Hand-over after the visit to the exhibit integrator.

They want a life-size humanoid robot that sits at a piano in evening dress and plays it, with a head that turns and nods. They buy ten a year. Each goes into a different science museum, on the integrator's own platform, with their camera, wall screen and tune selector.

**Piano (given):** 88-key digital mini grand, 1,440 wide, 860 deep, 70 kg. White keys are 698 above the floor, sharps 710. Key pitch is 23.5, dip 10, and a key needs 0.6 N. Key fronts lie 20 behind the case front; the case underside is at 605.

**Music:** tunes in C and G major, melody C5 to E6, bass C3 to B3. Chords of five notes a hand; one note repeated five times a second. Held notes must not hum.

**Show:** the camera looks down on the keyboard, and visitors must see the keys being struck. The head turns 70° to either side within two seconds, and looks 20° up and 10° down.

**Site:** indoors, eight hours a day. Floor area 1.9 x 1.6 m, height 1.6 m, 150 kg with the piano. 230 V, 350 W, no compressed air. Platforms are up to 5 mm out of level.

**Handling:** staff dress and dust it. It must take 100 N sideways on the head at ear height. A 200 N shove on the piano must not put the keys out of line. A technician must be able to repair one dead note with the exhibit in place.

**Safety:** electrics to EN 60204-1; a stop on the exhibit and another on the museum's desk; no restart by itself.

We are a small special-machine builder with welding, machining, sheet-metal, woodworking, printing and electronics benches. Foundries, moulders, forgers, spinners, platers, gear cutters and extruders are within reach.

---

**Nineteen keys, so nineteen fingers**

The tunes decide the layout. C5 to E6 is ten white keys and C3 to B3 is seven. G major adds F sharp in each range, which makes nineteen notes.

The obvious humanoid answer is two travelling hands with five fingers each. The melody hand would then have to shift five keys, 117.5 mm, between notes 0.2 s apart. That takes 4 × 0.1175 / 0.2² = 11.8 m/s², or 12 N for each kilogram of hand, plus rails, moving cables and a pinch hazard. One fixed finger per key costs nine more small actuators and removes two fast axes. I take the fixed fingers, in two banks. The limit is plain: a tune outside these notes can't be played.

The arms could carry the banks. The heavier hand weighs about 2.25 kg and sits about 0.41 m ahead of the shoulder, so the shoulder would have to hold 9 N m. On a 20 mm tube that is 900 N of grip from one set screw, and any slip changes the height of every finger. So the banks hang from one 5 mm aluminium plate on a floor stand, and the arms only rest in soft rubber bushes at the wrists. Arms, legs and trunk are posed; of the figure itself only the head moves.

**Getting 12 mm out of a short solenoid**

With only a mains outlet, air cylinders are out. A solenoid directly above each key would need about 13 mm of stroke (4 of clearance and 9 of key) and would hide the keys from the camera. A lever solves both. The plunger lifts a tail 32 mm behind the pivot, and the pad is 108 mm ahead of it, so 3.5 mm of plunger gives about 12.3 mm at the pad.

I choose a 19 x 38 tubular solenoid, 24 V, 24 W at 25% duty, 9 N over 6 mm. At the pad that is 9 × 32/108 = 2.7 N. The return spring takes at most 0.55 N of it, so 2.1 N is left for a 0.6 N key.

Nineteen-millimetre coils on a 23.5 pitch leave no room for a sharp's coil between them. The sharps' coils stand behind the row, on tails of 61 mm, with a reach of 148 mm. Their levers are two 2 mm plates 3 apart; the white ones are two 3 mm plates 6 apart. That leaves 2.25 mm between neighbouring levers.

The levers are clear acrylic, so the camera sees through them. Acrylic makes a poor bearing, so each finger turns on an acetal hub on an 8 mm stainless shaft, and an acetal fork takes the plunger's pin. Hub lengths set the pitch. Each pad is felt on a brass button, on an M3 screw that is turned from above through the tip, 1.5 mm each way.

The left bank has three fingers fewer. A spacer fills its shaft, so side plates and shafts are the same in both banks.

**The stand**

Each leg is 35 x 2.5 steel tube. It drops in front of the keyboard, runs under the case at height 515 and stands on a screw foot beneath the piano. If someone leans on the plate with 200 N, the offset of 237 mm gives 47 N m: 24 MPa in the tube and about 195 MPa in the M16 foot screw, which is class 8.8. The screw has 16 mm of adjustment up and 37 down. Two aluminium angles tie the piano's front legs to the platform.

**A neck with a cable through it**

A motor in line with the neck would block the way for the nod motor's cable. I put the motor beside it and drive a hollow shaft through 32 and 64 teeth. Head and yoke, taken as 4.5 kg at a 90 mm radius of gyration, need 0.14 N m to reach 45°/s in 0.2 s. The current limit allows 1.8 N m. That puts 1.8/0.032/cos 20° = 60 N on the pinion, which is all that the motor's shaft may carry sideways.

With 100 N at the ears, 260 mm above the deck, and bearings 48 mm apart, the upper 6804 carries 650 N of its roughly 2.3 kN static rating. Each yoke arm carries 50 N. Beside its cable slot 23 x 8 mm of steel is left, 122 mm below the ears: 25 MPa, where S235 yields at 235.

The nod motor sits inside the head on the ear axis and drives through an Oldham coupling, so motor and ear need not line up exactly. Taken as 2.5 kg lying 12 mm off that axis, the head needs 0.3 N m to be held still. The show's quickest nod, 18° in 0.45 s, takes 4 × 0.314 / 0.45² = 6.2 rad/s². At a 90 mm radius of gyration that is another 0.13 N m, so 0.43 in all. The drive is limited to 0.6, which leaves 0.17 for friction, the cable and the motor's own rotor. The rotor's share, which grows through the gearbox, isn't known yet, so whether the head keeps the show's pace at this limit is to be tested.

**Ten a year: no tooling**

Nothing here pays for a mould. The bench is welded 30 mm box tube with laser-cut sheet round it. Trunk and head shells are nylon powder prints, the clothes are bought, fingertips are resin prints, and levers, forks and coil holders are laser-cut. Shafts, hubs and the neck housing are turned, and the neck's gears are hobbed; limb clamps, wrist blocks and side plates are milled. Motors, solenoids, bearings, supply, safety relay and piano are bought.

**Power and wiring**

The bench holds a 24 V, 350 W supply, a controller board and one driver board for each hand. A coil gets full current for 40 ms, then 45%, chopped at 97 kHz, far above hearing.

Everything wired at the bench's end sits on a welded panel, except the stop and the reset button; the service panel beside it carries no wire. On that panel the two buttons would be only 410 mm above the platform, 190 short of the standard's 0.6 m, and the bench itself is only 0.5 m high. So they sit on a post of 50 x 100 x 2 steel tube, which is welded to the frame and comes up through the bench's skin. Their wires run down inside it, and a cover on its back gives access.

The desk's stop is a boxed button with two contacts. It comes with each exhibit, its cable cut to the length that the integrator gives, and is wired into the plug that it shares with the selector. It takes four of the eight pins. The model doesn't contain it, so it has to be ordered besides the model's parts. Both stops act on a two-channel relay that cuts motors and solenoids. Springs then lift the fingers, and power returns only after the reset button is pressed. One cable runs down each arm tube to a small board with a socket for every solenoid.

**Assembly and service**

The bench comes first: its skin is lowered over the stop post, and then the two buttons go in. Spine, neck and limbs follow. Each bank is built on the table, and the hands go on as one unit with the stand. Shells and clothes follow, then the head, and last the piano, lined up under the pads. Each solenoid has its own holder with two screws from below, so it can be changed with hands and piano in place. F and G come out only after F sharp, and D6 only after C6.

**Check against the brief**

- Notes: met, all nineteen. Chords: met, six a hand.
- Five repeats a second: the coil averages 24 W × 0.2 = 4.8 W, plus about 1 W of hold, against 6 W continuous. That is too close on a guessed hold: the coil's heat has to be measured in nonstop repeats, and the strike shortened if it runs too hot. Key return is to be tested.
- Hum: to be tested.
- Keys seen from above: to be tried on site. The levers are clear, and the hand plate ends 86 mm short of the keys.
- Head: angles met, 80° each way, 25° up, 15° down. 70° takes about 1.8 s of the 2 allowed, but the sum above leaves out the turn motor's rotor; its inertia has to come from the maker.
- Floor area: met, 1,650 x 1,440 mm. Height: met, about 1,430 mm with the head tilted back.
- Mass: estimated at 131 kg, or 138 counted piece by piece. Both are under 150; weigh the first one.
- Power: ten coils, motors, fan and logic take about 270 W, or 318 W from the mains at 85% efficiency, for the 40 ms of a strike. That leaves 32 W for the piano, which has its own cord; not shown until its rating is known. Twelve notes at once would take about 375 W for 40 ms, over the limit, so the controller must start ten at most together.
- Platform level: met for the fingers by the stand's feet. Bench and piano have no levelling and follow the platform. Where the bench rocks, its rails need shims, which aren't in the model yet.
- Dressing: met; the clothes open at the seams and close with hook tape. Dusting between the levers, only 2.25 mm apart beside the sharps' levers, is to be tried.
- Eight hours a day: wear of hubs and pads is to be tested.
- 100 N on the head: neck bearings and yoke arms bear it by the sums above; the whole path, with yoke bar and spine, is to be tested.
- 200 N on the piano: not shown. From behind at the rim, 820 mm up, it gives 164 N m, which may tip the piano over its front legs and pull at the brackets. That pull has to be worked out from the piano's centre of gravity; the screws' hold in the legs is to be tested.
- Repair in place: met for most dead solenoids. The two beside the right stand tube are awkward and need a trial. A broken lever or hub means opening its bank, and whether that works with the piano in place is to be tested.
- Stops and no self-restart: met. The exhibit's own stop is 620 mm above the platform and the reset button 685, against the standard's 0.6 m above the level where people stand. The desk's stop comes with each exhibit, and both relay channels are led to the selector socket for it. EN 60204-1: to be inspected.

Weak spots that stay open:

- The solenoid forces must be confirmed on a sample.
- The gap under the chin closes to 2 mm. With 1.5 N m the nod drive could press a finger there with an estimated 30 N. At its limit of 0.6 N m I estimate 12 N, or 18 N if the head's weight adds to it. The force is to be measured at that limit; if it is too high, the limit or the gap must change.
- The sharps' pads sit 2.5 mm off the middle of their keys and overhang the edge by 0.75. To centre them, the black tips must be redrawn 2.5 mm aside.
- No sensor notices a dead finger. The integrator has to be asked whether one is wanted.

design.py (build123d, millimetres) builds the pieces and their assembly, and ends with product, the parts list, where each made piece names the folder of its shop programs. Its other words: bodies: what moves as one, the first standing still; joins: how the copies of a body hold; joints: a tree, each at 0 in the pose drawn; loops: pins that close a linkage; couples: gears, screws, belts and cables; followers: pushed along until they touch; springs: their two ends; cables: drawn only; order: each copy with the way it comes from, and how far; show: about six seconds of the product at work; stands: false if it is held, hung or bolted down; mounted: what a wall, door or bench holds; yearly: how many are made in a year; spec: the ratings, loads, sizes and flows of such a product; drives: what moves each axis; tools: tool points with their payload. Part 1 of 5:

FILE: design.py
"""Seated robot pianist: two fixed banks of solenoid fingers on a floor stand, and a dressed figure whose head turns and nods."""

import functools
import math
from itertools import accumulate

from build123d import *


# Piano (bought). Its origin lies on the floor under the middle of its front; the treble is at -y.
KEY_PITCH, KEY_GAP, WHITE_KEYS = 23.5, 1, 52  # standard keyboard
PIANO_Y = KEY_PITCH / 2  # the robot sits in front of F4
PIANO_HALF, CHEEK_T, CASE_BOTTOM, CHEEK_TOP, RIM_TOP = 700, 32, 605, 730, 820
LID_Z, LID_T, LID_FRONT, LID_JOINT, LID_OVERHANG = 838, 18, 204, 404, 18
RIM = [(594, -PIANO_HALF, 95), (600, -410, 600), (846, 185, 700), (840, PIANO_HALF, 280)]  # corners of the case from above, with their radii
KEY_FRONT, BLACK_FRONT, KEY_BACK, KEY_HINGE = 20, 68, 160, 330
KEY_DIP = 10  # standard keyboard, at the front of a white key
WHITE_TOP, BLACK_TOP, KEY_H, KEY_BED, SLIP_TOP, BLACK_W = 698, 710, 18, 666, 684, 11.5
BLACK_SHIFT = {"C": -2, "D": 2, "F": -2.5, "G": 0, "A": 2.5}  # each sharp, off the gap above its white key, toward the treble
PANEL_FOOT, PANEL_HEAD = (160, 704), (212, 744)
DESK_FOOT, DESK_LEAN, DESK_HALF, DESK_SIDE, DESK_MIDDLE, DESK_T = 245, 25, 330, 158, 186, 15
DESK_CORNER, DESK_HINGE, DESK_STAY_Y, BOOK_STOP = 12, (10, 50), 220, (222, 7, 6)  # hinge knuckle; the strip in front of the desk: place, width, height
PIANO_LEGS, LEG_TOP, LEG_FOOT = [(200, -645), (200, 645), (745, 300)], 80, 60
LYRE_X = 330
BRACKET, BRACKET_L, BRACKET_PITCH, BRACKET_SCREW_Z, BRACKET_ANCHOR = (30, 20, 2), 60, 30, 9, 19  # angle that ties a front leg to the floor

# Bench. Its origin lies on the floor under its middle.
BENCH_X, BENCH_DEPTH, BENCH_WIDTH, BENCH_H = -545, 480, 940, 500
SHEET_T, SHEET_BEND, STRIP_W, STRIP_T = 1.5, 2, 55, 1.5
TAPE_W, TAPE_T = 50, 0.5  # foam tape, on which the acrylic strips grow and shrink against the steel
EDGE_BREAK = 0.3  # on both faces of the sheets' cut edges
BOX, BOX_WALL, BOX_CORNER = 30, 2, 3  # frame tube
FRAME_X, FRAME_Y, FRAME_H = BENCH_DEPTH / 2 - SHEET_T, BENCH_WIDTH / 2 - STRIP_T - TAPE_T - SHEET_T, BENCH_H - SHEET_T

# Figure. Its origin lies on the seat, on the neck's axis.
NECK_X, EAR_Z, NOD = -495, 710, 20  # the head is drawn looking up by NOD
CLOTH, SHELL_WALL = 2, 3
# Sections of the trunk: height, back, front, half width, fullness.
CHEST = [(200, -119, 155, 172, 2.3), (260, -121, 152, 174, 2.3), (350, -109, 137, 174, 2.3), (430, -104, 127, 176, 2.4), (475, -97, 114, 173, 2.4),
         (505, -88, 96, 152, 2.3), (525, -74, 76, 100, 2.2), (540, -62, 60, 68, 2.1), (564, -57, 38, 54, 2)]
HIPS = [(2, -108, 138, 172, 2.4), (70, -108, 140, 170, 2.4), (140, -108, 146, 168, 2.3)]
SKIRT = [(2, -144, 196, 252, 2.4), (25, -136, 204, 248, 2.4), (60, -121, 212, 238, 2.4), (90, -117, 200, 220, 2.4), (115, -116, 178, 198, 2.3), (150, -118, 163, 182, 2.3)]
# Sections of the left limbs: x and z at the back or underside, x and z at the front or top, y of the middle, half width, fullness.
SLEEVE = [(-14, 508, 10, 510, 160, 16, 2), (-42, 490, 40, 494, 178, 42, 2.1), (-60, 435, 63, 440, 196, 54, 2.2), (-52, 365, 88, 378, 211, 56, 2.2), (-34, 300, 110, 328, 225, 56, 2.2),
          (12, 205, 135, 284, 241, 56, 2.2), (85, 155, 164, 256, 246, 54, 2.2), (150, 141, 197, 246, 247, 52, 2.2), (235, 140, 248, 237, 247, 50, 2.2), (338, 140, 338, 227, 247, 46, 2.2)]
TROUSER = [(40, 4, 40, 98, 86, 68, 2.6), (115, 4, 115, 87, 110, 76, 2.6), (185, 4, 195, 83, 127, 76, 2.6), (207, -8, 272, 80, 138, 68, 2.4), (214, -30, 330, 62, 144, 64, 2.3), (223, -60, 358, -5, 148, 62, 2.3),
           (240, -130, 392, -100, 152, 62, 2.3), (279, -208, 430, -195, 159, 62, 2.3), (313, -265, 462, -268, 165, 60, 2.3), (342, -322, 484, -330, 170, 58, 2.3), (334, -395, 496, -380, 171, 64, 2.4), (342, -462, 506, -414, 172, 63, 2.5)]
SHIRT_V = [(0, 195), (30, 280), (48, 420), (58, 570)]  # the jacket's opening, y and z
LAPEL = [(3, 195), (52, 280), (104, 440), (86, 458), (96, 478), (74, 535), (58, 535), (50, 420), (32, 280)]
COLLAR = [(3, 452), (34, 428), (48, 450), (56, 570), (26, 570), (3, 480)]
TIE_X, TIE_Z, TIE_W, TIE_H = 135, 432, 92, 42
CUFF_BUTTONS, CUFF_BUTTON_Z, WAIST_Z, NAPE_Z = (285, 301, 317), 186, 130, 531
WELT_W, WELT_H, SHOULDER_SEAM_Z, BACK_SEAM_Y, BACK_SEAM_Z, CUFF_VENT = 3, 1, 490, 135, (12, 420), (262, 172)  # the jacket's seams stand proud
# Sections of a shoe, from its heel: distance, height, half width.
SHOE = [(0, 62, 16), (10, 76, 30), (45, 82, 40), (100, 76, 43), (150, 58, 48), (195, 44, 45), (230, 36, 32), (246, 26, 13)]
SHOE_WALL, SOLE_T, SHOE_ANKLE = 2.5, 12, 55

# Head. Its origin lies between the ears. Sections: height, back, front, half width, fullness.
HEAD = [(-127, 2, 34, 14, 2), (-120, -26, 58, 36, 2), (-105, -52, 82, 56, 2), (-70, -84, 106, 81, 2.1), (-25, -104, 124, 98, 2.2), (30, -108, 133, 102, 2.2),
        (70, -96, 122, 90, 2.2), (95, -79, 106, 74, 2.1), (118, -48, 76, 48, 2), (130, -4, 32, 14, 2)]
HEAD_MIDDLE, HEAD_RADII = (12, 0, 2), (120, 102, 128)
EYE_AT, EYE_TURN, EYE_DROP, EYE_D, EYE_RIM, EYE_RISE, PUPIL_D, PUPIL_T = (110, 44, -9), 28, 10, 50, 6, 18, 14, 3
BROW = [(24, 30), (52, 39), (80, 24), (53, 31)]  # y and z: inner end, top, outer end, underside
LID_LINE = (1.2, 1)  # the seam between each eye's lids: width and depth
MOUTH_Z, MOUTH_W, MOUTH_H = -80, 36, 3
POD_D, POD_BASE, POD_TOP, STEM_W, STEM_FOOT, STEM_OUT, POD_WALL = 110, 104, 150, 38, -118, 122, 2.5
CROWN = [(90, -89, 117, 83, 2.2), (125, -84, 113, 75, 2.2), (165, -78, 106, 60, 2.3), (187, -72, 100, 50, 2.3), (197, -58, 88, 36, 2.2)]
BRIM = [(74, -150, 186, 153, 2.1), (82, -122, 154, 122, 2.1), (94, -84, 112, 78, 2.2)]
FELT_T, BAND_H, PINCH_AT, PINCH_R = 3, 26, (83, 85, 173), 45
BINDING_W, BINDING_H = 8, 5  # the brim's bound edge
TEMPLE_AT, TEMPLE_D = (70, 62), 5
BOSS_D, BOSS_IN, BOSS_OUT = 100, 94, 101  # flat seat under each ear pod

# Threads and holes
TAP_DRILL = {3: 2.5, 4: 3.3, 5: 4.2, 8: 6.8, 16: 14}
CLEARANCE = {3: 3.4, 4: 4.5, 5: 5.5, 8: 9}
SINK = {3: 6.8, 4: 9, 5: 11.3}  # ISO 10642
BLIND = {3: (8, 11), 4: (12, 15), 5: (12, 15)}  # depths of a blind thread and of its tap drill
LEAD_IN, STANDOFF_D, STUD_D, STUD_L = 0.4, 4.2, 4, 15
RIVET_NUT_HOLE, RIVET_NUT_SINK = 6, 7  # M4 rivet nut, its small head sunk flush

# Inside the bench
RAIL_L, CROSS_L, POST_L = 2 * FRAME_Y, 2 * (FRAME_X - BOX), FRAME_H - 2 * BOX
PANEL_SCREWS, LIP, LIP_PLAY = (60, 430), 25, 1  # heights of the screws in the posts; the skin's front lip, clear of the welded frame
BEARER_W, BEARER_T, BEARER_Y = 40, 8, 70
ANCHOR_Y, ANCHOR_ACCESS, GROMMET_HOLE = 380, 18, 25
PANEL_JOINT, PANEL_FLANGE, FLANGE_GAP = -45, 20, 2  # the far end: a welded connection panel carries all that is wired, and the service panel beside it comes off
HATCH_PLAY, HATCH_SCREWS = 1, [(x, z) for z in (BOX / 2, FRAME_H - BOX / 2) for x in (-20, 150)]
TRAY_HALF, TRAY_T, TRAY_SCREW_Y, TRAY_Z = 300, 2, 280, BOX
SUPPLY_AT, SUPPLY_HOLES = (-125, 110), [(x, y) for x in (-25, 25) for y in (-75, 75)]
SUPPLY_PLATE, SUPPLY_FIXINGS, SUPPLY_HEAD_HOLE, CLINCH_HOLE = (150, 180), [(x, y) for x in (-67, 67) for y in (-60, 60)], 10, 5.4  # the supply lifts out on its own plate
RELAY_AT, RELAY_HOLES, RELAY_SIZE = (10, 240), [(-56, 0), (56, 0)], (99, 22.5, 114)
EARTH_AT, EARTH_WASHER = {"panel": (-70, 150), "plate": (-125, 275), "skin": (50, 130), "front": (330, 120)}, 0.5  # a stud in each sheet
BOARD_SIZE, BOARD_T, BOARD_LIFT, BOARD_EDGE = (120, 80), 1.6, 8, 5
DRIVERS_AT, CONTROLLER_AT = [(110, -150), (110, -30)], (110, 120)
DRIVER_PLUGS = {"power": (-50, 18), "coils": (14, 31), "data": (48, -24)}  # middles of the upright, keyed sockets
CONTROLLER_PLUGS = {"power": (-50, 18), "turn": (-8, 31), "nod": (26, 31), "fan": (-50, -6), "home": (-50, -20), "selector": (-30, -32), "left hand": (46, -22), "right hand": (40, -10),
                    "drives": (-22, 22)}
DRIVES_PLUG_PITCH = 5.5  # between the two pins of a Molex Mini-Fit Jr. 5566-02A
INLET_AT, SOCKET_AT, FAN_AT = (-80, 70), (-165, 295), (-140, 160)  # on the connection panel: x and z
STOP_POST_X, STOP_POST, STOP_POST_TOP, STOP_Z, RESET_Z = -125, (50, 100), 735, 620, 685  # a tube welded to a cross rail's inner side; both buttons are over 600 above the platform
STOP_WINDOW, STOP_COVER, STOP_COVER_SCREWS = (36, 595, 710), (44, 573, 732), (584, 721)  # in the post's back: widths and heights
INLET_TABS, BOOT_MOUTH, BOOT_L, BOOT_WALL, BOOT_NECK = (7, 16), (25.6, 45.6), 60, 2, 12  # a boot is stretched over the inlet's back
P_CLIP_W, P_CLIP_T, P_CLIP_REACH, P_CLIP_HOLE, CLIP_WASHER = 10, 1.2, 8, 4.4, (9, 4.3, 0.8)
LOOM_D, PANEL_CLIPS = 8, [(-125, z) for z in (335, 255)]
TRAY_CLIPS = [(INLET_AT[0], y) for y in (258, 288)] + [(20, y) for y in (150, 30)]  # the mains cable's, then those of the finger boards' supply
INLET_CUT, INLET_SCREWS, STOP_HOLE, SOCKET_HOLE, FAN_PITCH = (27.5, 47.5), 40, 22.3, 16.2, 71.5  # IEC 60320 C14, 22 mm button, GX16, 80 mm fan
VENT_AT, VENT_L, VENT_W, VENT_PITCH, VENTS = (70, 390), 120, 5, 11, 7

# The figure's frame
SEAT_T, SEAT_BOLTS = 6, [(x, y * BEARER_Y) for x in (-62, 8) for y in (-1, 1)]
SEAT_OUTLINE = [(-88, 40, 10), (-76, 84, 10), (24, 132, 10), (72, 132, 10), (80, 60, 10)]
SPINE, SPINE_X, CAP_T, CAP_SIZE = 40, -55, 6, (46, 84)
CAP_SCREWS = [(x, y) for x in (-13, 13) for y in (-32, 32)]
DECK_Z, DECK_T = 450, 6
SPINE_L = DECK_Z - DECK_T - CAP_T - SEAT_T
DECK_OUTLINE = [(-79, 44, 6), (-26, 133, 6), (26, 133, 6), (70, 22, 12)]
DECK_CABLE_Y, DECK_CABLE_D = 66, 22
TUBE_D, TUBE_WALL, TUBE_BEND, TUBE_BORE = 20, 2, 40, 20.2
CLAMP_L, CLAMP_W, CLAMP_OVER, CLAMP_SCREWS = 30, 46, 16, 32
SHOULDER_Y, SHOULDER_RISE, SHOULDER_OUT, ELBOW_X = 115, 15, 200, 50
HIP_AT, HIP_RISE, SPLAY = (50, 100), 40, 11
THIGH, SHIN_RUN, ANKLE_Z, LEG_TAIL = 238, 130, -470, 25
ANKLE_BLOCK = (56, 40, 52)
PAD_D, PAD_LONG, PAD_SHORT = 60, 160, 90
WAIST_SPLIT, SHELL_FOOT, SHELL_TOP, SEAM = 240, 6, 556, 0.3
SPINE_SCREWS, SEAM_SCREWS, SEAM_Y = (60, 190, 290, 400), (105, 205, 280, 400), 148

# Neck
NECK_BEARING, EAR_BEARING, SEAT_PRESS = (20, 32, 7), (15, 28, 7), 0.01  # 6804 and 6902, in M7 seats, on j6 journals
HOUSING_L, HOUSING_D, HOUSING_FLANGE, HOUSING_PILOT, HOUSING_BOLTS, HOUSING_BORE, HOUSING_FLANGE_T = 55, 40, 58, 38, 49, 28, 6
MODULE, GEAR_TEETH, PINION_TEETH, BACKLASH = 1, 64, 32, 0.1
MOTOR_X = MODULE * (GEAR_TEETH + PINION_TEETH) / 2
GEAR_FROM, GEAR_TO, PINION_FROM, PINION_HUB, PINION_TO, PINION_SET = 9, 20, 1, 10, 21, 4.5  # above the deck
KEY_SIZE, KEY_L, KEY_Z, KEY_SEAT, KEY_HUB = 4, 10, 10, 2.5, 1.8  # DIN 6885
STOP_R, STOP_PIN, STOP_ANGLE, TURN = 25, 5, 86, 80
SENSOR_X, SENSOR_L, SENSOR_SCREWS = -28.5, 27, [(-45, 0), (-52, 0)]  # it senses upward, through the front 10 of its top
VANE_T, VANE_IN, VANE_NOTCH, VANE_OUT, VANE_SCREW_R, VANE_SCREWS = 2, 18, 29, 39, 24, (210, 260)  # steel; over the sensor while the head looks to the right
VANE_SPAN = TURN + 15  # at the stop, 82.5 to the right, it still covers the whole sensor
YOKE_Z, YOKE_T, YOKE_W, YOKE_HALF, YOKE_EDGE = 566, 10, 36, 106.5, 2
SHAFT_NECK, SHAFT_FLANGE, SHAFT_FLANGE_T, SHAFT_BOLTS, SHAFT_PILOT, SHAFT_SPIGOT, SHAFT_BORE, SHAFT_TAIL = 25, 42, 8, 32, 18, 3, 12, 4  # the bore passes the nod motor's plug
SHAFT_MOUTH, SHAFT_MOUTH_L = 13, 85  # the bore is stepped, and drilled from both ends
CIRCLIP_GROOVE, CIRCLIP_SLOT, END_PLAY = 19, 1.3, 0.2  # DIN 471
CHANNEL, CHANNEL_DEEP = 7, 6
NOD_CABLE, STRAP_W, STRAP_T, STRAP_HEAD = 4, 2.5, 1, (3.6, 5, 4.7)  # the nod motor's cable, and its ties
BAR_TIES, STRAP_HOLE, ROD_TIES, LEG_CLIP_Z = (30, 85), 3, (15, 40), -39
LEG_T, LEG_W, LEG_SCREW_X, POD_SCREW, NOD_PIN_R = 8, 30, 11, (10, -85), 24
NOD_UP, NOD_DOWN = 25, 15
CHEEK_D, CHEEK_PLATE, STAY_R, STAY_D = 80, 10, 32, 10
SHELL_SCREWS = [(x, z) for x in (-27, 27) for z in (-18, 18)]
AXLE_D, AXLE_BOLTS, AXLE_PILOT, AXLE_COLLAR, AXLE_BORE = 32, 24, 16, 2.5, 12
AXLE_FACE = YOKE_HALF - BOSS_IN
AXLE_GROOVE, AXLE_SLOT, AXLE_TAIL = 14.3, 1.1, 3  # DIN 471: a circlip holds each axle in its bearing, so the head ties the two legs together
BEARING_LIP, BEARING_CAP_D, BEARING_CAP_T, BEARING_CAP_BOLTS = 25, 46, 2, 37  # each outer ring lies between the cheek's lip and a cap
MOTOR_BOSS, MOTOR_BOLTS, MOTOR_SHAFT, MOTOR_FLAT, MOTOR_PLUG = 22, 28, 8, 3, (0, -7.2, -111.5)  # 36 mm planetary gear motor
POST_LONG, MOTOR_PLATE, MOTOR_PLATE_T = 35, (78, 44), 5  # the nod motor stands off its cheek, with the coupling between them
COUPLING_D, COUPLING_L, COUPLING_GRIP, COUPLING_GAP = 25, 28, 12, 4
STUB_END = CHEEK_PLATE + COUPLING_GAP + COUPLING_GRIP

# Hands, in the product's frame. Both banks hang from one plate and stay over the same keys.
F4 = 26  # white keys are counted from A0
PLAYED = [*range(30, 40), *range(16, 23)]  # C5 to E6, C3 to B3
SHARPS = [33, 19]  # F#5, F#3
PLATE_TOP, PLATE_T, PLATE_BACK, PLATE_FRONT, BRIDGE_W, EAR_FRONT = 730, 5, -150, -82, 20, -66
PLATE_Z = PLATE_TOP - PLATE_T
SIDE_T, BANK_END = 6, 17.5
BANK_IN, BANK_OUT = 4 * KEY_PITCH - BANK_END, 13 * KEY_PITCH + BANK_END
BANK_L, BANK_Y = BANK_OUT - BANK_IN, (BANK_OUT + BANK_IN) / 2
SIDE_BACK, SIDE_FRONT, SIDE_BOTTOM, SIDE_SCREWS = -88, -45, 650, (-83.5, -72)
PIVOT, REST, SHAFT_D, SHAFT_HOLE, SLEEVE_D = (-62, 661), (-75, 704), 8, 8.1, 12
CLIP_GROOVE, CLIP_D, CLIP_T, SHAFT_END = 6, 12, 0.7, 3  # DIN 6799
CLIP_PLAY = 0.4  # between each clip and its side plate
BAR_TOP, BAR_H, BAR_BACK, BAR_W, BAR_SCREWS, BAR_THREAD = 672, 15, -83, 10, (-4, -11), (7, 9)
BAR_X, SIDE_RELIEF = BAR_BACK + BAR_W / 2, (680, 690)  # the side plates step in to the bar, and let the end solenoid out
HOLDER_T, HOLDER_EDGE, HOLDER_PITCH, LONG_HOLDER_W = 3, 4.5, 10, 20  # each solenoid has a plate of its own
COIL_D, COIL_L, NOSE_D, NOSE_L, NOSE_HOLE, STROKE = 19, 38, 14, 10, 14.3, 5  # tubular solenoid, M14 x 1, and the stroke from clip to pole
PLUNGER_D, CLEVIS_W, CLEVIS_LAND, CROSS_PIN, CROSS_PIN_DROP, SPRING_ROOM = 8, 3.6, 2.4, 4, 34, 13.5  # with the plunger fully out
PUSH_PIN, PUSH_GROOVE, PUSH_CLIP_D, PUSH_CLIP_T = 3, 2.3, 6, 0.6  # DIN 6799: the clip on its pin keeps a plunger in its coil
SPRING_D, SPRING_WIRE, SPRING_COILS, SPRING_FREE = 10, 0.6, 6, 16.5
# Fingers, from their pivot: plate thickness, gap between the plates, tail, reach to the pad, height of the pad, swing,
# how far the plunger stands in at rest, so that it reaches its pole just before the key reaches its bed, and the height of the solenoid's seat.
WHITE = dict(plate=3, gap=6, tail=32, reach=108, pad=WHITE_TOP + 4 - PIVOT[1], swing=6.4, lift=1.5, seat=BAR_TOP + HOLDER_T)
BLACK = dict(plate=2, gap=3, tail=61, reach=148, pad=BLACK_TOP + 4 - PIVOT[1], swing=4.2, lift=0.5, seat=BAR_TOP + 2 * HOLDER_T)
LEVER = [(-10, -9, 8), (-7, 14, 10), (-7, 67, 9), (42, 83, 10), (73, 71, 4), (69, 59, 4), (42, 70, 8), (7, 58, 7), (7, 14, 10), (10, -9, 8)]
TIP_PINS, TIP_PIN, TIP_PIN_HOLE = [(44, 76), (64, 68)], 3, 3.1
TAIL_T, TAIL_H, TAIL_BACK, TAIL_SEAT, TAIL_PIN = 3, 13, -9.5, 13, (0, 24)  # acetal fork between the clear plates
FORK_W, FORK_OVER, FORK_DEEP, FORK_MOUTH = CROSS_PIN + 0.3, 3, 3, 2  # the mouth's flare picks up the pin of a plunger that is fully out
HUB_D, HUB_COLLAR, HUB_PLAY, HUB_PRESS, SPACER_D = 11, 15, 0.1, 0.08, 12
FELT_D, FELT_PAD = 8, 2
BUTTON_T, REGULATION, REGULATING_L, REGULATING_BACK = 3, 1.5, 12, 0.5  # each pad screws up or down by REGULATION
TIP_NUT, TIP_NUT_PLAY = (3, 5.5, 4), 0.15  # ISO 10511 M3: its nylon ring keeps the setting
# Sections of the tips: underside, top, middle, half width, fullness.
WHITE_TIP = [(71, 58, 75, 71, 0, 5.5, 2.6), (84, 53, 90, 66, 0, 7.5, 2.5), (96, 44, 104, 59, 0, 7.5, 2.5), (104, 38, 114, 51, 0, 7, 2.4), (112, 37, 118, 44, 0, 4.5, 2.2)]
BLACK_TIP = [(121, 67, 122, 79, 0, 5, 2.6), (132, 63, 137, 76, 0, 6, 2.5), (141, 55, 149, 68, 0, 6, 2.5), (146, 50, 157, 60, 0, 6, 2.4), (154, 49, 160, 54, 0, 4, 2.2)]
WHITE_TANG = [(38, 72, 2), (40, 81, 3), (76, 69), (73, 60)]
BLACK_TANG = [(38, 72, 2), (40, 81, 3), (72, 71, 20), (104, 81, 30), (124, 77), (123, 68), (104, 70, 30), (70, 60, 20)]
WRIST_Y, WRIST_Z, WRIST_L, WRIST_W, WRIST_TONGUE, WRIST_SCREWS = 10.5 * KEY_PITCH, 696, 16, 38, 7, (-126, -91)
WRIST_BORE = 30  # for a rubber bush, in which the arm floats
WRIST_RELIEF, WRIST_RELIEFS = 8, [(PIVOT[0] - WHITE["tail"], k * KEY_PITCH / 2) for k in (-1, 1)]  # room for two plungers' pins and clips
HAND_BOARD, HAND_BOARD_Y, HAND_POST_L, HAND_HOLES = (104, 34), 6.5 * KEY_PITCH, 60, [(-48, -10), (48, -10)]
HAND_SOCKETS, ARM_SOCKET = [((k - 5.5) * 7.5, 10) for k in range(12)], (0, -9)  # JST PH for the coils, PHD for the arm
STAND_D, STAND_WALL, STAND_Y, STAND_X, STAND_FOOT_X, STAND_RUN_Z, STAND_FOOT_Z = 35, 2.5, 297, -127, 110, 515, 80
STAND_BEND = 53
STAND_TIE_Z, COIL_LEAD = 660, 1.8  # the last solenoid's leads are tied to the right tube
PLUG_FLANGE, PLUG_SPIGOT, PLUG_BOLTS = 6, 14, 22
FOOT_D, FOOT_THREAD = 90, 16


# ---------------------------------------------------------------- helpers
LOW = (Align.CENTER, Align.CENTER, Align.MIN)
HIGH = (Align.CENTER, Align.CENTER, Align.MAX)
CORNER = (Align.MIN, Align.MIN, Align.MIN)
SIDES = (-1, 1)  # the figure's right, then its left


def block(x0, x1, y0, y1, z0, z1, mode=Mode.ADD):
    """A box between these faces, as a feature of the part in work."""
    with Locations((min(x0, x1), min(y0, y1), min(z0, z1))):
        Box(abs(x1 - x0), abs(y1 - y0), abs(z1 - z0), align=CORNER, mode=mode)


def rod(at, way, d, length, mode=Mode.ADD):
    """A cylinder from a point along a direction."""
    with Locations(Plane(at, z_dir=way)):
        Cylinder(d / 2, length, align=LOW, mode=mode)


def bore(at, way, d, depth):
    rod(at, way, d, depth, Mode.SUBTRACT)


def fit_bore(at, way, d, depth):
    """A bore that takes another piece, with a lead-in at its mouth."""
    bore(at, way, d, depth)
    with Locations(Plane(at, z_dir=way)):
        Cone(d / 2 + LEAD_IN, d / 2 - LEAD_IN, 2 * LEAD_IN, align=LOW, mode=Mode.SUBTRACT)


def tapped(at, way, m, depths=None):
    """A blind thread, and the tap drill's hole beyond it."""
    for d, depth in zip((m, TAP_DRILL[m]), depths or BLIND[m]):
        bore(at, way, d, depth)


def countersunk(at, way, m, depth):
    """A clearance hole for an ISO 10642 screw."""
    bore(at, way, CLEARANCE[m], depth)
    with Locations(Plane(at, z_dir=way)):
        Cone(SINK[m] / 2, CLEARANCE[m] / 2, (SINK[m] - CLEARANCE[m]) / 2, align=LOW, mode=Mode.SUBTRACT)


def rivet_nut_hole(at, way):
    bore(at, way, RIVET_NUT_HOLE, BOX_WALL + 1)
    with Locations(Plane(at, z_dir=way)):
        Cone(RIVET_NUT_SINK / 2, RIVET_NUT_HOLE / 2, (RIVET_NUT_SINK - RIVET_NUT_HOLE) / 2, align=LOW, mode=Mode.SUBTRACT)


def break_edges(sheet, thickness):
    """Chamfers both long sides of each cut face of the sheet in work. A cut face has an edge through the thickness."""
    through = lambda edge: math.isclose(edge.length, thickness, abs_tol=1e-4)
    chamfer([edge for face in sheet.faces() if any(map(through, face.edges())) for edge in face.edges() if not through(edge)], EDGE_BREAK)


def turned(profile):
    """A revolve about z of (radius, height) points."""
    with BuildSketch(Plane.XZ) as section:
        Polygon(*profile, align=None)
    revolve(section.sketch, Axis.Z)


def rounded(corners):
    """A face through (x, y) or (x, y, radius) corners."""
    with BuildSketch(mode=Mode.PRIVATE) as outline:
        Polygon(*[c[:2] for c in corners], align=None)
        for x, y, r in (c for c in corners if len(c) == 3):
            fillet(outline.vertices().sort_by_distance((x, y, 0))[0], r)
    face = outline.sketch.face()
    return face if face.normal_at().Z > 0 else -face


def polar(radius, *angles):
    return [(radius * math.cos(math.radians(a)), radius * math.sin(math.radians(a))) for a in angles]


def both(half):
    """An outline that is symmetric in its first coordinate, from its half."""
    return [*half, *[(-c[0], *c[1:]) for c in half[::-1] if c[0]]]


def between(rows, knots, t):
    """The row at t, on curves that pass through the given rows and never overshoot them."""
    k = min(sum(knot <= t for knot in knots[1:]), len(rows) - 2)
    rate = lambda i, c: (rows[i + 1][c] - rows[i][c]) / (knots[i + 1] - knots[i])

    def slope(i, c):
        p, q = rate(max(i - 1, 0), c), rate(min(i, len(rows) - 2), c)
        return 2 * p * q / (p + q) if p * q > 0 else 0

    h = knots[k + 1] - knots[k]
    u = (t - knots[k]) / h
    return [(1 + 2 * u) * (1 - u) ** 2 * rows[k][c] + u * (1 - u) ** 2 * h * slope(k, c) + u * u * (3 - 2 * u) * rows[k + 1][c] + u * u * (u - 1) * h * slope(k + 1, c) for c in range(len(rows[0]))]


def evened(rows, count):
    knots = [0, *accumulate(max(math.dist(a[:2], b[:2]), math.dist(a[2:4], b[2:4])) for a, b in zip(rows, rows[1:]))]
    return [between(rows, knots, knots[-1] * k / (count - 1)) for k in range(count)]


def upright(rows, heights=None):
    """Level sections (height, back, front, half width, fullness) as limb sections."""
    if heights:
        rows = [between(rows, [r[0] for r in rows], z) for z in heights]
    return [(back, z, front, z, 0, half, n) for z, back, front, half, n in rows]


def skin(rows, wall=0, folds=None, points=16):
    """A smooth solid through limb sections. wall: so far inside that surface. folds(along, around): the cloth's creases."""
    grid = []
    for k, (ax, az, bx, bz, y, half, n) in enumerate(rows):
        middle, long = Vector((ax + bx) / 2, y, (az + bz) / 2), Vector((bx - ax) / 2, 0, (bz - az) / 2)
        ring = []
        for turn in (math.pi + 2 * math.pi * i / points for i in range(points)):
            c, s = math.cos(turn), math.sin(turn)
            out = (long * c + Vector(0, half * s, 0)) / (abs(c) ** n + abs(s) ** n) ** (1 / n)
            ring.append(middle + out + out.normalized() * (folds(k / (len(rows) - 1), turn) if folds else 0))
        grid.append((middle, long.cross(Vector(0, 1, 0)).normalized(), ring))
    sections = []
    for k, (middle, normal, ring) in enumerate(grid):
        before, after, moved = grid[max(k - 1, 0)][2], grid[min(k + 1, len(grid) - 1)][2], []
        for i, p in enumerate(ring):
            across, along = ring[(i + 1) % points] - ring[i - 1], after[i] - before[i]
            inward = across.cross(normal).normalized()
            inward *= math.copysign(1, inward.dot(middle - p))
            moved.append(p + inward * wall * min(math.hypot(1, along.dot(inward) / along.dot(normal)), 3))
        step, closed = points // 4, moved + moved[:2]
        ways = [(closed[i + 1] - moved[i - 1]) / 2 for i in range(0, points + 1, step)]
        sections.append(Wire([Edge.make_spline(closed[j * step:(j + 1) * step + 1], ways[j:j + 2], parameters=list(range(step + 1)), scale=False) for j in range(4)]))
    return Solid.make_loft(sections)


def from_front(outline, x0=0, depth=300):
    """A prism along x over a (y, z) outline."""
    return Solid.extrude(Plane.YZ.offset(x0) * rounded(outline), (depth, 0, 0))


def slab(z0, z1, x0=-600, x1=600):
    return Solid.make_box(x1 - x0, 1200, z1 - z0, Plane((x0, -600, z0)))


def flipped(outline):
    return [(-c[0], *c[1:]) for c in outline]


# ---------------------------------------------------------------- piano (bought)
def key_y(index):
    """Middle of a white key, counted from A0."""
    return (WHITE_KEYS / 2 - 0.5 - index) * KEY_PITCH


def note(index):
    return "ABCDEFG"[index % 7]


def sharp_y(index):
    return key_y(index) - KEY_PITCH / 2 - BLACK_SHIFT[note(index)]


def rim_outline(grow, front):
    rim = [(x + grow, y * (1 + grow / PIANO_HALF), r) for x, y, r in RIM]
    return rounded([(front, rim[0][1]), *rim, (front, rim[-1][1])])


def make_piano_case():
    inner, keys = PIANO_HALF - CHEEK_T, WHITE_KEYS * KEY_PITCH / 2 + 1
    with BuildPart() as case:
        extrude(Pos(0, 0, CASE_BOTTOM) * rim_outline(0, 0), RIM_TOP - CASE_BOTTOM, dir=(0, 0, 1))
        fillet(case.edges().filter_by(Axis.Z).group_by(Axis.X)[0], 10)
        with BuildSketch(Plane.XZ):  # the cheeks sweep up to the rim
            with BuildLine():
                ThreePointArc((-1, CHEEK_TOP), (130, 758), (232, RIM_TOP + 1))
                Polyline((232, RIM_TOP + 1), (-1, RIM_TOP + 1), (-1, CHEEK_TOP))
            make_face()
        extrude(amount=PIANO_HALF + 1, both=True, mode=Mode.SUBTRACT)
        block(-1, PANEL_HEAD[0], -inner, inner, WHITE_TOP, RIM_TOP + 1, Mode.SUBTRACT)
        block(-1, KEY_FRONT - 2, -inner, inner, SLIP_TOP, RIM_TOP, Mode.SUBTRACT)  # key slip
        block(-1, 4, -inner, inner, SLIP_TOP - 22, SLIP_TOP - 16, Mode.SUBTRACT)
        block(KEY_FRONT - 3, KEY_HINGE + 8, -keys, keys, KEY_BED, WHITE_TOP + 4, Mode.SUBTRACT)  # key bed
        block(KEY_HINGE - 5, KEY_HINGE + 8, -keys, keys, KEY_BED, WHITE_TOP - KEY_H)  # balance rail
        block(LID_FRONT - 6, PANEL_HEAD[0] + 30, -inner, inner, PANEL_HEAD[1] + 8, RIM_TOP - 18)  # the open fall
        block(LID_FRONT + 4, PANEL_HEAD[0] + 30, -inner, inner, RIM_TOP - 14, LID_Z)
        for y in SIDES:  # lid buffers
            block(LID_JOINT - 4, LID_JOINT + 18, y * inner, y * PIANO_HALF, RIM_TOP, LID_Z)
        for x, y in PIANO_LEGS[:2]:  # leg brackets
            with BuildSketch(Plane.XZ.offset(-y)):
                with Locations((x, CASE_BOTTOM)):
                    Polygon(*both([(150, 0), (150, -6), (100, -14), (55, -38)]), align=None)
            extrude(amount=LEG_TOP / 2 + 5, both=True)
        x, y = PIANO_LEGS[2]
        block(x - 48, x + 48, y - 100, y + 100, CASE_BOTTOM - 38, CASE_BOTTOM)
    return case.part


def make_piano_leg():
    with BuildPart() as leg:
        for z, size in ((70, LEG_FOOT), (CASE_BOTTOM - 38, LEG_TOP)):
            with BuildSketch(Plane.XY.offset(z)):
                RectangleRounded(size, size, 4)
        loft()
        for z0, z1, size in ((0, 14, LEG_FOOT + 16), (14, 56, LEG_FOOT - 6), (56, 70, LEG_FOOT + 12)):
            with BuildSketch(Plane.XY.offset(z0)):
                RectangleRounded(size, size, 5)
            extrude(amount=z1 - z0)
        for k in SIDES:  # pilot holes for the floor bracket
            bore((k * BRACKET_PITCH / 2, LEG_FOOT / 2 + 8, BRACKET_SCREW_Z), (0, -1, 0), 2.8, 26)
    return leg.part


def make_floor_bracket():
    out, high, wall = BRACKET
    with BuildPart() as bracket:
        with BuildSketch():
            Polygon((0, 0), (out, 0), (out, wall), (wall, wall), (wall, high), (0, high), align=None)
        extrude(amount=BRACKET_L / 2, both=True)
        for k in SIDES:
            bore((0, BRACKET_SCREW_Z, k * BRACKET_PITCH / 2), (1, 0, 0), CLEARANCE[4], wall)
            bore((BRACKET_ANCHOR, 0, k * BRACKET_PITCH / 2), (0, 1, 0), CLEARANCE[5], wall)
    return bracket.part


def make_piano_lid():
    with BuildPart() as lid:
        extrude(Pos(0, 0, LID_Z) * rim_outline(LID_OVERHANG, LID_FRONT), LID_T, dir=(0, 0, 1))
        fillet(lid.edges().group_by(Axis.Z)[-1], 5)
        block(LID_JOINT - 1.5, LID_JOINT + 1.5, -800, 800, LID_Z + 4, LID_Z + LID_T, Mode.SUBTRACT)  # joint of the front flap
        block(LID_FRONT + 26, LID_FRONT + 28, -800, 800, LID_Z + LID_T - 2, LID_Z + LID_T, Mode.SUBTRACT)
        with Locations((BOOK_STOP[0], 0, LID_Z + LID_T)):
            Box(BOOK_STOP[1], 2 * DESK_HALF, BOOK_STOP[2], align=LOW)
    return lid.part


def make_music_desk():
    board = Plane((DESK_FOOT, 0, LID_Z + LID_T + 8), x_dir=(0, 1, 0), z_dir=(math.cos(math.radians(DESK_LEAN)), 0, -math.sin(math.radians(DESK_LEAN))))
    with BuildPart() as desk:
        with BuildSketch(board) as outline:
            with BuildLine():
                Polyline((-DESK_HALF, DESK_SIDE), (-DESK_HALF, 0), (DESK_HALF, 0), (DESK_HALF, DESK_SIDE))
                Spline((DESK_HALF, DESK_SIDE), (0, DESK_MIDDLE), (-DESK_HALF, DESK_SIDE), tangents=[(-1, 0.04), (-1, -0.04)])
            make_face()
            fillet(outline.vertices().group_by(Axis.Y)[-1], DESK_CORNER)
        extrude(amount=DESK_T)
        for y in SIDES:  # hinges and folding stays
            rod((DESK_FOOT + 1, y * DESK_STAY_Y - DESK_HINGE[1] / 2, LID_Z + LID_T + 0.5 + DESK_HINGE[0] / 2), (0, 1, 0), *DESK_HINGE)
            with BuildSketch(Plane.XZ.offset(y * DESK_STAY_Y)):
                with Locations((DESK_FOOT, LID_Z + LID_T)):
                    Polygon((4, 0), (85, 0), (38, 72), align=None)
                    Polygon((24, 7), (70, 7), (41, 52), align=None, mode=Mode.SUBTRACT)
            extrude(amount=6, both=True)
        rod((DESK_FOOT + 58, -DESK_STAY_Y, LID_Z + LID_T + 33), (0, 1, 0), 5, 2 * DESK_STAY_Y)  # the stays' cross rod
    return desk.part


def panel_plane():
    (x0, z0), (x1, z1) = PANEL_FOOT, PANEL_HEAD
    return Plane(((x0 + x1) / 2, 0, (z0 + z1) / 2 + 5), x_dir=(0, -1, 0), z_dir=(z0 - z1, 0, x1 - x0))


def make_control_panel():
    (x0, z0), (x1, z1) = PANEL_FOOT, PANEL_HEAD
    with BuildPart() as panel:
        with BuildSketch(Plane.XZ):
            Polygon((x0 + 1, z0), (x1, z0), (x1, z1 + 5), (x0 + 1, z0 + 5 + (z1 - z0) / (x1 - x0)), align=None)
        extrude(amount=PIANO_HALF - CHEEK_T, both=True)
        with BuildSketch(panel_plane()):
            for middle, columns in ((-330, 9), (125, 4), (370, 11)):
                with Locations((middle, 0)):
                    with GridLocations(26, 20, columns, 2):
                        Rectangle(17, 8)
        extrude(amount=2)
    return panel.part


def make_display():
    with BuildPart() as display:
        with BuildSketch(panel_plane()):
            Rectangle(110, 46)
        extrude(amount=1.5)
    return display.part


def make_key_felt():
    """The strip behind the keys."""
    (x, z), half = PANEL_FOOT, WHITE_KEYS * KEY_PITCH / 2
    with BuildPart() as felt:
        block(x - 0.5, x + 1, -half, half, z, z + 5)
    return felt.part


def make_pedal_lyre():
    with BuildPart() as lyre:
        block(LYRE_X - 45, LYRE_X + 45, -140, 140, 20, 105)
        fillet(lyre.edges().filter_by(Axis.Z), 10)
        for y in SIDES:
            block(LYRE_X - 22, LYRE_X + 22, y * 50, y * 95, 105, CASE_BOTTOM)
    return lyre.part


def make_pedal():
    with BuildPart() as pedal:
        extrude(rounded([(0, -9), (0, 9), (-100, 17, 14), (-100, -17, 14)]), 9)
    return pedal.part


def white_outline(index):
    """A white key from above, about its own middle, notched for the sharps beside it."""
    half, y = (KEY_PITCH - KEY_GAP) / 2, key_y(index)
    room = BLACK_W / 2 + KEY_GAP
    low = sharp_y(index) - y + room if note(index) in BLACK_SHIFT and index < WHITE_KEYS - 1 else -half
    high = sharp_y(index - 1) - y - room if note(index - 1) in BLACK_SHIFT and index else half
    corners = [(KEY_FRONT, -half), (BLACK_FRONT - 2, -half), (BLACK_FRONT - 2, low), (KEY_HINGE, low), (KEY_HINGE, high), (BLACK_FRONT - 2, high), (BLACK_FRONT - 2, half), (KEY_FRONT, half)]
    return list(dict.fromkeys(corners))


def make_white_key(index):
    with BuildPart() as key:
        extrude(Pos(0, 0, WHITE_TOP - KEY_H) * rounded(white_outline(index)), KEY_H)
    return key.part


def make_black_key():
    with BuildPart() as key:
        with BuildSketch(Plane.XZ):
            Polygon((BLACK_FRONT, WHITE_TOP - KEY_H), (KEY_HINGE, WHITE_TOP - KEY_H), (KEY_HINGE, WHITE_TOP), (KEY_BACK - 1, WHITE_TOP), (KEY_BACK - 1, BLACK_TOP),
                    (BLACK_FRONT + 5, BLACK_TOP), (BLACK_FRONT, WHITE_TOP), align=None)
        extrude(amount=BLACK_W / 2, both=True)
    return key.part


def make_white_keys():  # those that no finger reaches stand still, as one
    idle = [k for k in range(WHITE_KEYS) if k not in PLAYED]
    with BuildPart() as keys:
        extrude([Pos(0, key_y(k), WHITE_TOP - KEY_H) * rounded(white_outline(k)) for k in idle], KEY_H)
        with Locations(*[(KEY_HINGE + 2, key_y(k), WHITE_TOP - KEY_H) for k in idle]):
            Box(6, 4, 8, align=LOW)
        block(KEY_HINGE + 3, KEY_HINGE + 8, key_y(0) + 2, key_y(WHITE_KEYS - 1) - 2, WHITE_TOP - KEY_H, WHITE_TOP - 10)
    return keys.part


def make_black_keys():  # those that no finger reaches stand still, as one
    idle = [sharp_y(k) for k in range(WHITE_KEYS - 1) if note(k) in BLACK_SHIFT and k not in SHARPS]
    key = make_black_key()
    with BuildPart() as keys:
        add([Pos(0, y, 0) * key for y in idle])
        with Locations(*[(KEY_HINGE + 2, y, WHITE_TOP) for y in idle]):
            Box(6, 4, 6, align=HIGH)
        block(KEY_HINGE + 3, KEY_HINGE + 8, idle[0] + 2, idle[-1] - 2, WHITE_TOP - 6, WHITE_TOP)
    return keys.part


# ---------------------------------------------------------------- clothes (bought, opened at the seams and closed with hook tape)
STATIONS = [2, 25, 50, 75, 100, 125, 155, 190, 230, 270, 310, 350, 390, 425, 455, 478, 496, 509, 519, 528, 539, 551, 564]


@functools.cache
def trunk(wall):
    return skin(upright(HIPS + CHEST, STATIONS), wall, points=24)


@functools.cache
def coat(wall):
    pleats = lambda along, around: 4 * max(0, 1 - along / 0.27) * math.cos(8 * around)
    return skin(upright(SKIRT + CHEST, STATIONS), wall, pleats, points=24)


@functools.cache
def sleeve(wall, side):
    creases = lambda along, around: 3 * math.sin(math.pi * along) ** 2 * math.sin(40 * along + 2.5 * math.cos(around) + math.sin(around))
    rows = evened(SLEEVE, 30)
    if wall:  # closed at the shoulder, open at the cuff
        ax, az, bx, bz, *rest = rows[-1]
        rows = [*rows[:-1], (ax + 1, az, bx + 1, bz, *rest)]
    solid = skin(rows, wall, creases, points=12)
    return solid if side > 0 else solid.mirror(Plane.XZ)


@functools.cache
def trouser(wall, side):
    creases = lambda along, around: 4 * along ** 2 * math.sin(34 * along + 2.5 * math.sin(around) + 2 * math.cos(around))
    rows = evened(TROUSER, 30)
    if wall:  # open at the hem
        ax, az, bx, bz, *rest = rows[-1]
        rows = [*rows[:-1], (ax, az - 1, bx, bz - 1, *rest)]
    solid = skin(rows, wall, creases, points=12)
    return solid if side > 0 else solid.mirror(Plane.XZ)


def make_jacket():
    hem, neck, (low, high), (vent_x, vent_z) = SKIRT[0][0] + 1, CHEST[-1][0] - 1, BACK_SEAM_Z, CUFF_VENT
    with BuildPart() as jacket:
        add(coat(0))
        add([coat(-3) & from_front(outline) for outline in (LAPEL, flipped(LAPEL))])
        add(coat(-3) & slab(NAPE_Z, neck + 2, -200, -8))  # the collar, turned down
        add(coat(-WELT_H) & slab(SHOULDER_SEAM_Z, NAPE_Z - 2, -WELT_W / 2, WELT_W / 2))
        add([coat(-WELT_H) & Solid.make_box(300, WELT_W, high - low, Plane((-300, side * BACK_SEAM_Y - WELT_W / 2, low))) for side in SIDES])
        add([sleeve(0, side) for side in SIDES])
        add([sleeve(-WELT_H, side) & Pos(0, side * (SLEEVE[-1][4] + 600)) * slab(vent_z, vent_z + WELT_W, vent_x, SLEEVE[-1][0] - 1) for side in SIDES])
        for side in SIDES:
            for x in CUFF_BUTTONS:
                rod((x, side * (SLEEVE[-1][4] + 30), CUFF_BUTTON_Z), (0, side, 0), 13, 20)
        add(coat(CLOTH), mode=Mode.SUBTRACT)
        add([sleeve(CLOTH, side) & slab(0, SLEEVE[0][1] - 4) for side in SIDES], mode=Mode.SUBTRACT)
        add([trouser(-1, side) for side in SIDES], mode=Mode.SUBTRACT)
        add(from_front(both(SHIRT_V), -5), mode=Mode.SUBTRACT)
        add(slab(hem, neck), mode=Mode.INTERSECT)
    return jacket.part.solids().sort_by(SortBy.VOLUME)[-1]


def make_shirt():
    with BuildPart() as shirt:
        add(coat(0) & from_front(both(SHIRT_V), -5))
        add([coat(-5) & from_front(outline, -4) for outline in (COLLAR, flipped(COLLAR))])
        add(coat(-1.5) & from_front(both([(11, 230), (11, TIE_Z - 10)])))  # placket
        add(coat(CLOTH), mode=Mode.SUBTRACT)
        add(slab(0, CHEST[-1][0] - 1), mode=Mode.INTERSECT)
    return shirt.part


def make_bow_tie():
    with BuildPart() as tie:
        add(from_front(both([(7, TIE_Z - 7), (TIE_W / 2, TIE_Z - TIE_H / 2, 6), (TIE_W / 2, TIE_Z + TIE_H / 2, 6), (7, TIE_Z + 7)]), TIE_X, 7))
        add(from_front(both([(2.5, TIE_Z - 8), (9, TIE_Z - 8, 3), (9, TIE_Z + 9, 3), (2.5, TIE_Z + 9)]), TIE_X - 14, 25))
        add(coat(0), mode=Mode.SUBTRACT)
    return tie.part


def make_trousers():
    with BuildPart() as trousers:
        add(trunk(0) & slab(0, WAIST_Z))
        add([trouser(0, side) for side in SIDES])
        add(trunk(CLOTH), mode=Mode.SUBTRACT)
        add([trouser(CLOTH, side) & slab(-600, 600, TROUSER[0][0] + 5) for side in SIDES], mode=Mode.SUBTRACT)
        add(slab(-600, 600) - slab(-1, HIPS[0][0] + 1, -200, HIPS[0][2] - 40), mode=Mode.INTERSECT)
    return trousers.part.solids().sort_by(SortBy.VOLUME)[-1]


def make_shoe():
    rows = evened([(x, -h, x, h, 0, half, 3) for x, h, half in SHOE], 14)
    with BuildPart() as shoe:
        add(skin(rows) & slab(0, 200))
        add(skin(rows[1:-1], SHOE_WALL) & slab(SOLE_T, 200), mode=Mode.SUBTRACT)
        with BuildSketch(Plane.XY.offset(45)):
            with Locations((SHOE_ANKLE, 0)):
                SlotOverall(84, 56)
        extrude(amount=60, mode=Mode.SUBTRACT)
        block(70, 115, -60, 60, 0, 6, Mode.SUBTRACT)  # the arch in front of the heel
    return shoe.part


@functools.cache
def egg(wall):
    """The head's surface, or one so far inside it."""
    rows = [(r[0], r[1], r[2], r[3], 0, r[5], r[6]) for r in evened(upright(HEAD), 22)]
    (mx, _, mz), (fx, fy, fz) = HEAD_MIDDLE, [1 - wall / r for r in HEAD_RADII]
    return skin([(mx + (ax - mx) * fx, mz + (az - mz) * fz, mx + (bx - mx) * fx, mz + (bz - mz) * fz, 0, half * fy, n) for ax, az, bx, bz, _, half, n in rows])

def make_hat():
    crown, brim, (base, *_), (top, *_) = evened(upright(CROWN), 10), upright(BRIM), CROWN[0], CROWN[-1]
    edge = upright([(BRIM[0][0] + z, *BRIM[0][1:]) for z in (-1, BINDING_H - 1)])
    with BuildPart() as hat:
        add(skin(brim))
        add(Pos(0, 0, -FELT_T) * skin(brim), mode=Mode.SUBTRACT)
        add(skin(edge, -1) - skin(edge, BINDING_W))
        add(skin(crown))
        add(skin(crown, -1.5) & slab(base + 2, base + 2 + BAND_H))
        add(skin(crown, FELT_T) & slab(base + 16, base + 45), mode=Mode.SUBTRACT)
        with Locations(*[(PINCH_AT[0], side * PINCH_AT[1], PINCH_AT[2]) for side in SIDES]):  # the crown is pinched in front
            Sphere(PINCH_R, mode=Mode.SUBTRACT)
        with BuildSketch(Plane((HEAD_MIDDLE[0] + 3, 0, top + 12))) as dent:
            Ellipse(78, 30)
            split(bisect_by=Plane.XZ)
        revolve(dent.sketch, Axis((0, 0, top + 12), (1, 0, 0)), mode=Mode.SUBTRACT)
        add(egg(0), mode=Mode.SUBTRACT)
    return hat.part


# ---------------------------------------------------------------- bench
def box_tube(size, length, deep=0):
    """Steel tube along z, from z = 0; square, unless its depth is given."""
    deep = deep or size
    with BuildSketch() as section:
        RectangleRounded(size, deep, BOX_CORNER)
        RectangleRounded(size - 2 * BOX_WALL, deep - 2 * BOX_WALL, BOX_CORNER - BOX_WALL, mode=Mode.SUBTRACT)
    extrude(section.sketch, length)


def make_bench_post():
    with BuildPart() as post:
        box_tube(BOX, POST_L)
        for z in PANEL_SCREWS:
            rivet_nut_hole((BOX / 2, 0, z - BOX), (-1, 0, 0))
    return post.part


def make_top_rail():
    with BuildPart() as rail:
        box_tube(BOX, RAIL_L)
    return rail.part


def make_floor_rail():
    with BuildPart() as rail:
        box_tube(BOX, RAIL_L)
        for side in SIDES:
            rivet_nut_hole((0, BOX / 2, FRAME_Y + side * TRAY_SCREW_Y), (0, -1, 0))
            bore((0, BOX / 2, FRAME_Y + side * ANCHOR_Y), (0, -1, 0), CLEARANCE[8], BOX)
            bore((0, BOX / 2, FRAME_Y + side * ANCHOR_Y), (0, -1, 0), ANCHOR_ACCESS, BOX_WALL + 1)  # the floor anchor's head passes, and clamps the lower wall
    return rail.part


def make_cross_rail():
    with BuildPart() as rail:
        box_tube(BOX, CROSS_L)
        for x, _ in HATCH_SCREWS[:2]:  # at the closed end they only vent the weld
            rivet_nut_hole((0, -BOX / 2, CROSS_L / 2 + x), (0, 1, 0))
    return rail.part


def bearer_holes():
    return sorted({NECK_X - BENCH_X + x for x, _ in SEAT_BOLTS})


def make_seat_bearer():
    with BuildPart() as bearer:
        Box(CROSS_L, BEARER_W, BEARER_T, align=HIGH)
        with Locations(*[(x, 0) for x in bearer_holes()]):
            Hole(8 / 2)
    return bearer.part


def make_bench_skin():
    half, outer = BENCH_DEPTH / 2, SHEET_BEND + SHEET_T
    with BuildPart() as sheet:
        section = rounded([(-half, 0), (-half, BENCH_H, outer), (half + LIP_PLAY, BENCH_H, outer), (half + LIP_PLAY, BENCH_H - LIP),
                           (FRAME_X + LIP_PLAY, BENCH_H - LIP), (FRAME_X + LIP_PLAY, FRAME_H, SHEET_BEND), (-FRAME_X, FRAME_H, SHEET_BEND), (-FRAME_X, 0)])
        extrude(Plane.XZ * section, BENCH_WIDTH / 2, both=True)
        break_edges(sheet, SHEET_T)
        for x, y in SEAT_BOLTS:
            bore((NECK_X - BENCH_X + x, y, BENCH_H), (0, 0, -1), CLEARANCE[8], 2 * SHEET_T)
        bore((NECK_X - BENCH_X, 0, BENCH_H), (0, 0, -1), GROMMET_HOLE, 2 * SHEET_T)
        bore((*EARTH_AT["skin"], BENCH_H), (0, 0, -1), STUD_D, 2 * SHEET_T)
        reach, front = STOP_POST[0] / 2 + LIP_PLAY, FRAME_Y - BOX
        block(STOP_POST_X - reach, STOP_POST_X + reach, front - STOP_POST[1] - LIP_PLAY, front + LIP_PLAY, FRAME_H - 1, BENCH_H + 1, Mode.SUBTRACT)  # the stop post passes
        for side in SIDES:
            bore((-half, side * (FRAME_Y - BOX / 2), PANEL_SCREWS[0]), (1, 0, 0), CLEARANCE[5], 2 * SHEET_T)
    return sheet.part


def make_front_panel():
    with BuildPart() as panel:
        with BuildSketch():
            Rectangle(BENCH_WIDTH, BENCH_H - LIP - 1, align=(Align.CENTER, Align.MIN))
        extrude(amount=SHEET_T)
        break_edges(panel, SHEET_T)
        with Locations(*[(side * (FRAME_Y - BOX / 2), z) for side in SIDES for z in PANEL_SCREWS]):
            Hole(CLEARANCE[5] / 2)
        with Locations(EARTH_AT["front"]):
            Hole(STUD_D / 2)
    return panel.part


def make_end_panel():
    with BuildPart() as panel:
        with BuildSketch():
            RectangleRounded(2 * FRAME_X, FRAME_H, SHEET_BEND + 1, align=(Align.CENTER, Align.MIN))
        extrude(amount=SHEET_T)
    return panel.part


def fan_screws():
    return [(FAN_AT[0] + i * FAN_PITCH / 2, FAN_AT[1] + j * FAN_PITCH / 2) for i in SIDES for j in SIDES]


def inlet_screws():
    return [(INLET_AT[0] + i * INLET_SCREWS / 2, INLET_AT[1]) for i in SIDES]


def clip_screws(clips):
    return around((LOOM_D / 2 + P_CLIP_REACH, 0), clips)


PANEL_FLAT, FLANGE_ENDS = PANEL_JOINT - SHEET_BEND - SHEET_T, (BOX + FLANGE_GAP, FRAME_H - BOX - FLANGE_GAP)


def make_connection_panel():
    corner = SHEET_BEND + 1
    with BuildPart() as flange:  # stiffens the free edge
        section = rounded([(PANEL_FLAT - 1, 0), (PANEL_JOINT, 0, SHEET_BEND + SHEET_T), (PANEL_JOINT, PANEL_FLANGE), (PANEL_JOINT - SHEET_T, PANEL_FLANGE),
                           (PANEL_JOINT - SHEET_T, SHEET_T, SHEET_BEND), (PANEL_FLAT - 1, SHEET_T)])
        extrude(Plane.XZ.offset(-FLANGE_ENDS[0]) * section, FLANGE_ENDS[1] - FLANGE_ENDS[0], dir=(0, 1, 0))
        break_edges(flange, SHEET_T)
    with BuildPart() as panel:
        extrude(rounded([(-FRAME_X, 0, corner), (PANEL_FLAT, 0), (PANEL_FLAT, FRAME_H), (-FRAME_X, FRAME_H, corner)]), SHEET_T)
        with BuildSketch():
            for row in range(-3, 4):  # the fan's grille
                with Locations((FAN_AT[0], FAN_AT[1] + row * 9)):
                    SlotOverall(2 * math.sqrt(37 ** 2 - (row * 9) ** 2), VENT_W)
        extrude(amount=SHEET_T, mode=Mode.SUBTRACT)
        break_edges(panel, SHEET_T)
        add(flange.part)
        with BuildSketch():
            with Locations(INLET_AT):
                RectangleRounded(*INLET_CUT, 1)
            for places, d in ((inlet_screws(), CLEARANCE[3]), (fan_screws() + clip_screws(PANEL_CLIPS), CLEARANCE[4]), ([SOCKET_AT], SOCKET_HOLE),
                              ([EARTH_AT["panel"]], STUD_D)):
                with Locations(*places):
                    Circle(d / 2)
        extrude(amount=SHEET_T, mode=Mode.SUBTRACT)
    return panel.part


def make_stop_post():
    """It carries the stop and the reset button. Their wires leave by its open foot."""
    (wide, deep), foot, (window, low, high) = STOP_POST, FRAME_H - BOX, STOP_WINDOW
    with BuildPart() as post:
        box_tube(wide, STOP_POST_TOP - foot, deep)
        for z in (STOP_Z, RESET_Z):
            bore((0, deep / 2, z - foot), (0, -1, 0), STOP_HOLE, BOX_WALL + 1)
        block(-window / 2, window / 2, -deep / 2 - 1, BOX_WALL + 1 - deep / 2, low - foot, high - foot, Mode.SUBTRACT)
        for z in STOP_COVER_SCREWS:
            rivet_nut_hole((0, -deep / 2, z - foot), (0, 1, 0))
    return post.part


def make_stop_post_cap():
    with BuildPart() as cap:
        with BuildSketch():
            RectangleRounded(*STOP_POST, BOX_CORNER)
        extrude(amount=BOX_WALL)
    return cap.part


def make_stop_post_cover():
    wide, low, high = STOP_COVER
    with BuildPart() as cover:
        with BuildSketch():
            with Locations((0, (low + high) / 2)):
                RectangleRounded(wide, high - low, BOX_CORNER)
        extrude(amount=SHEET_T)
        break_edges(cover, SHEET_T)
        with Locations(*[(0, z) for z in STOP_COVER_SCREWS]):
            Hole(CLEARANCE[5] / 2)
    return cover.part


def make_service_panel():
    with BuildPart() as panel:
        with BuildSketch():
            with Locations((PANEL_JOINT + HATCH_PLAY, 0)):
                RectangleRounded(FRAME_X - PANEL_JOINT - 2 * HATCH_PLAY, FRAME_H - HATCH_PLAY, SHEET_BEND + 1, align=(Align.MIN, Align.MIN))
            with Locations(VENT_AT):
                with GridLocations(0, VENT_PITCH, 1, VENTS):
                    SlotOverall(VENT_L, VENT_W, mode=Mode.SUBTRACT)
        extrude(amount=SHEET_T)
        break_edges(panel, SHEET_T)
        with Locations(*HATCH_SCREWS):
            Hole(CLEARANCE[5] / 2)
    return panel.part


def make_corner_strip():
    with BuildPart() as strip:
        with BuildSketch():
            RectangleRounded(STRIP_W, FRAME_H - HATCH_PLAY, SHEET_BEND + 1, align=(Align.CENTER, Align.MIN))
        extrude(amount=STRIP_T)
    return strip.part


def make_strip_tape():
    margin = (STRIP_W - TAPE_W) / 2
    with BuildPart() as tape:
        block(-TAPE_W / 2, TAPE_W / 2, margin, FRAME_H - HATCH_PLAY - margin, 0, TAPE_T)
    return tape.part


def board_holes():
    return [(i * (BOARD_SIZE[0] / 2 - BOARD_EDGE), j * (BOARD_SIZE[1] / 2 - BOARD_EDGE)) for i in SIDES for j in SIDES]


def around(at, offsets):
    return [(at[0] + x, at[1] + y) for x, y in offsets]


def standoffs():
    return [place for board in (*DRIVERS_AT, CONTROLLER_AT) for place in around(board, board_holes())]


def tray_screws():
    return [(i * (FRAME_X - BOX / 2), j * TRAY_SCREW_Y) for i in SIDES for j in SIDES]


def clinch_nuts():
    return around(SUPPLY_AT, SUPPLY_FIXINGS) + around(RELAY_AT, RELAY_HOLES) + clip_screws(TRAY_CLIPS)


def make_supply_plate():
    with BuildPart() as plate:
        with BuildSketch():
            RectangleRounded(*SUPPLY_PLATE, 6)
            with Locations(*SUPPLY_HOLES, *SUPPLY_FIXINGS):
                Circle(CLEARANCE[4] / 2, mode=Mode.SUBTRACT)
        extrude(amount=TRAY_T)
    return plate.part
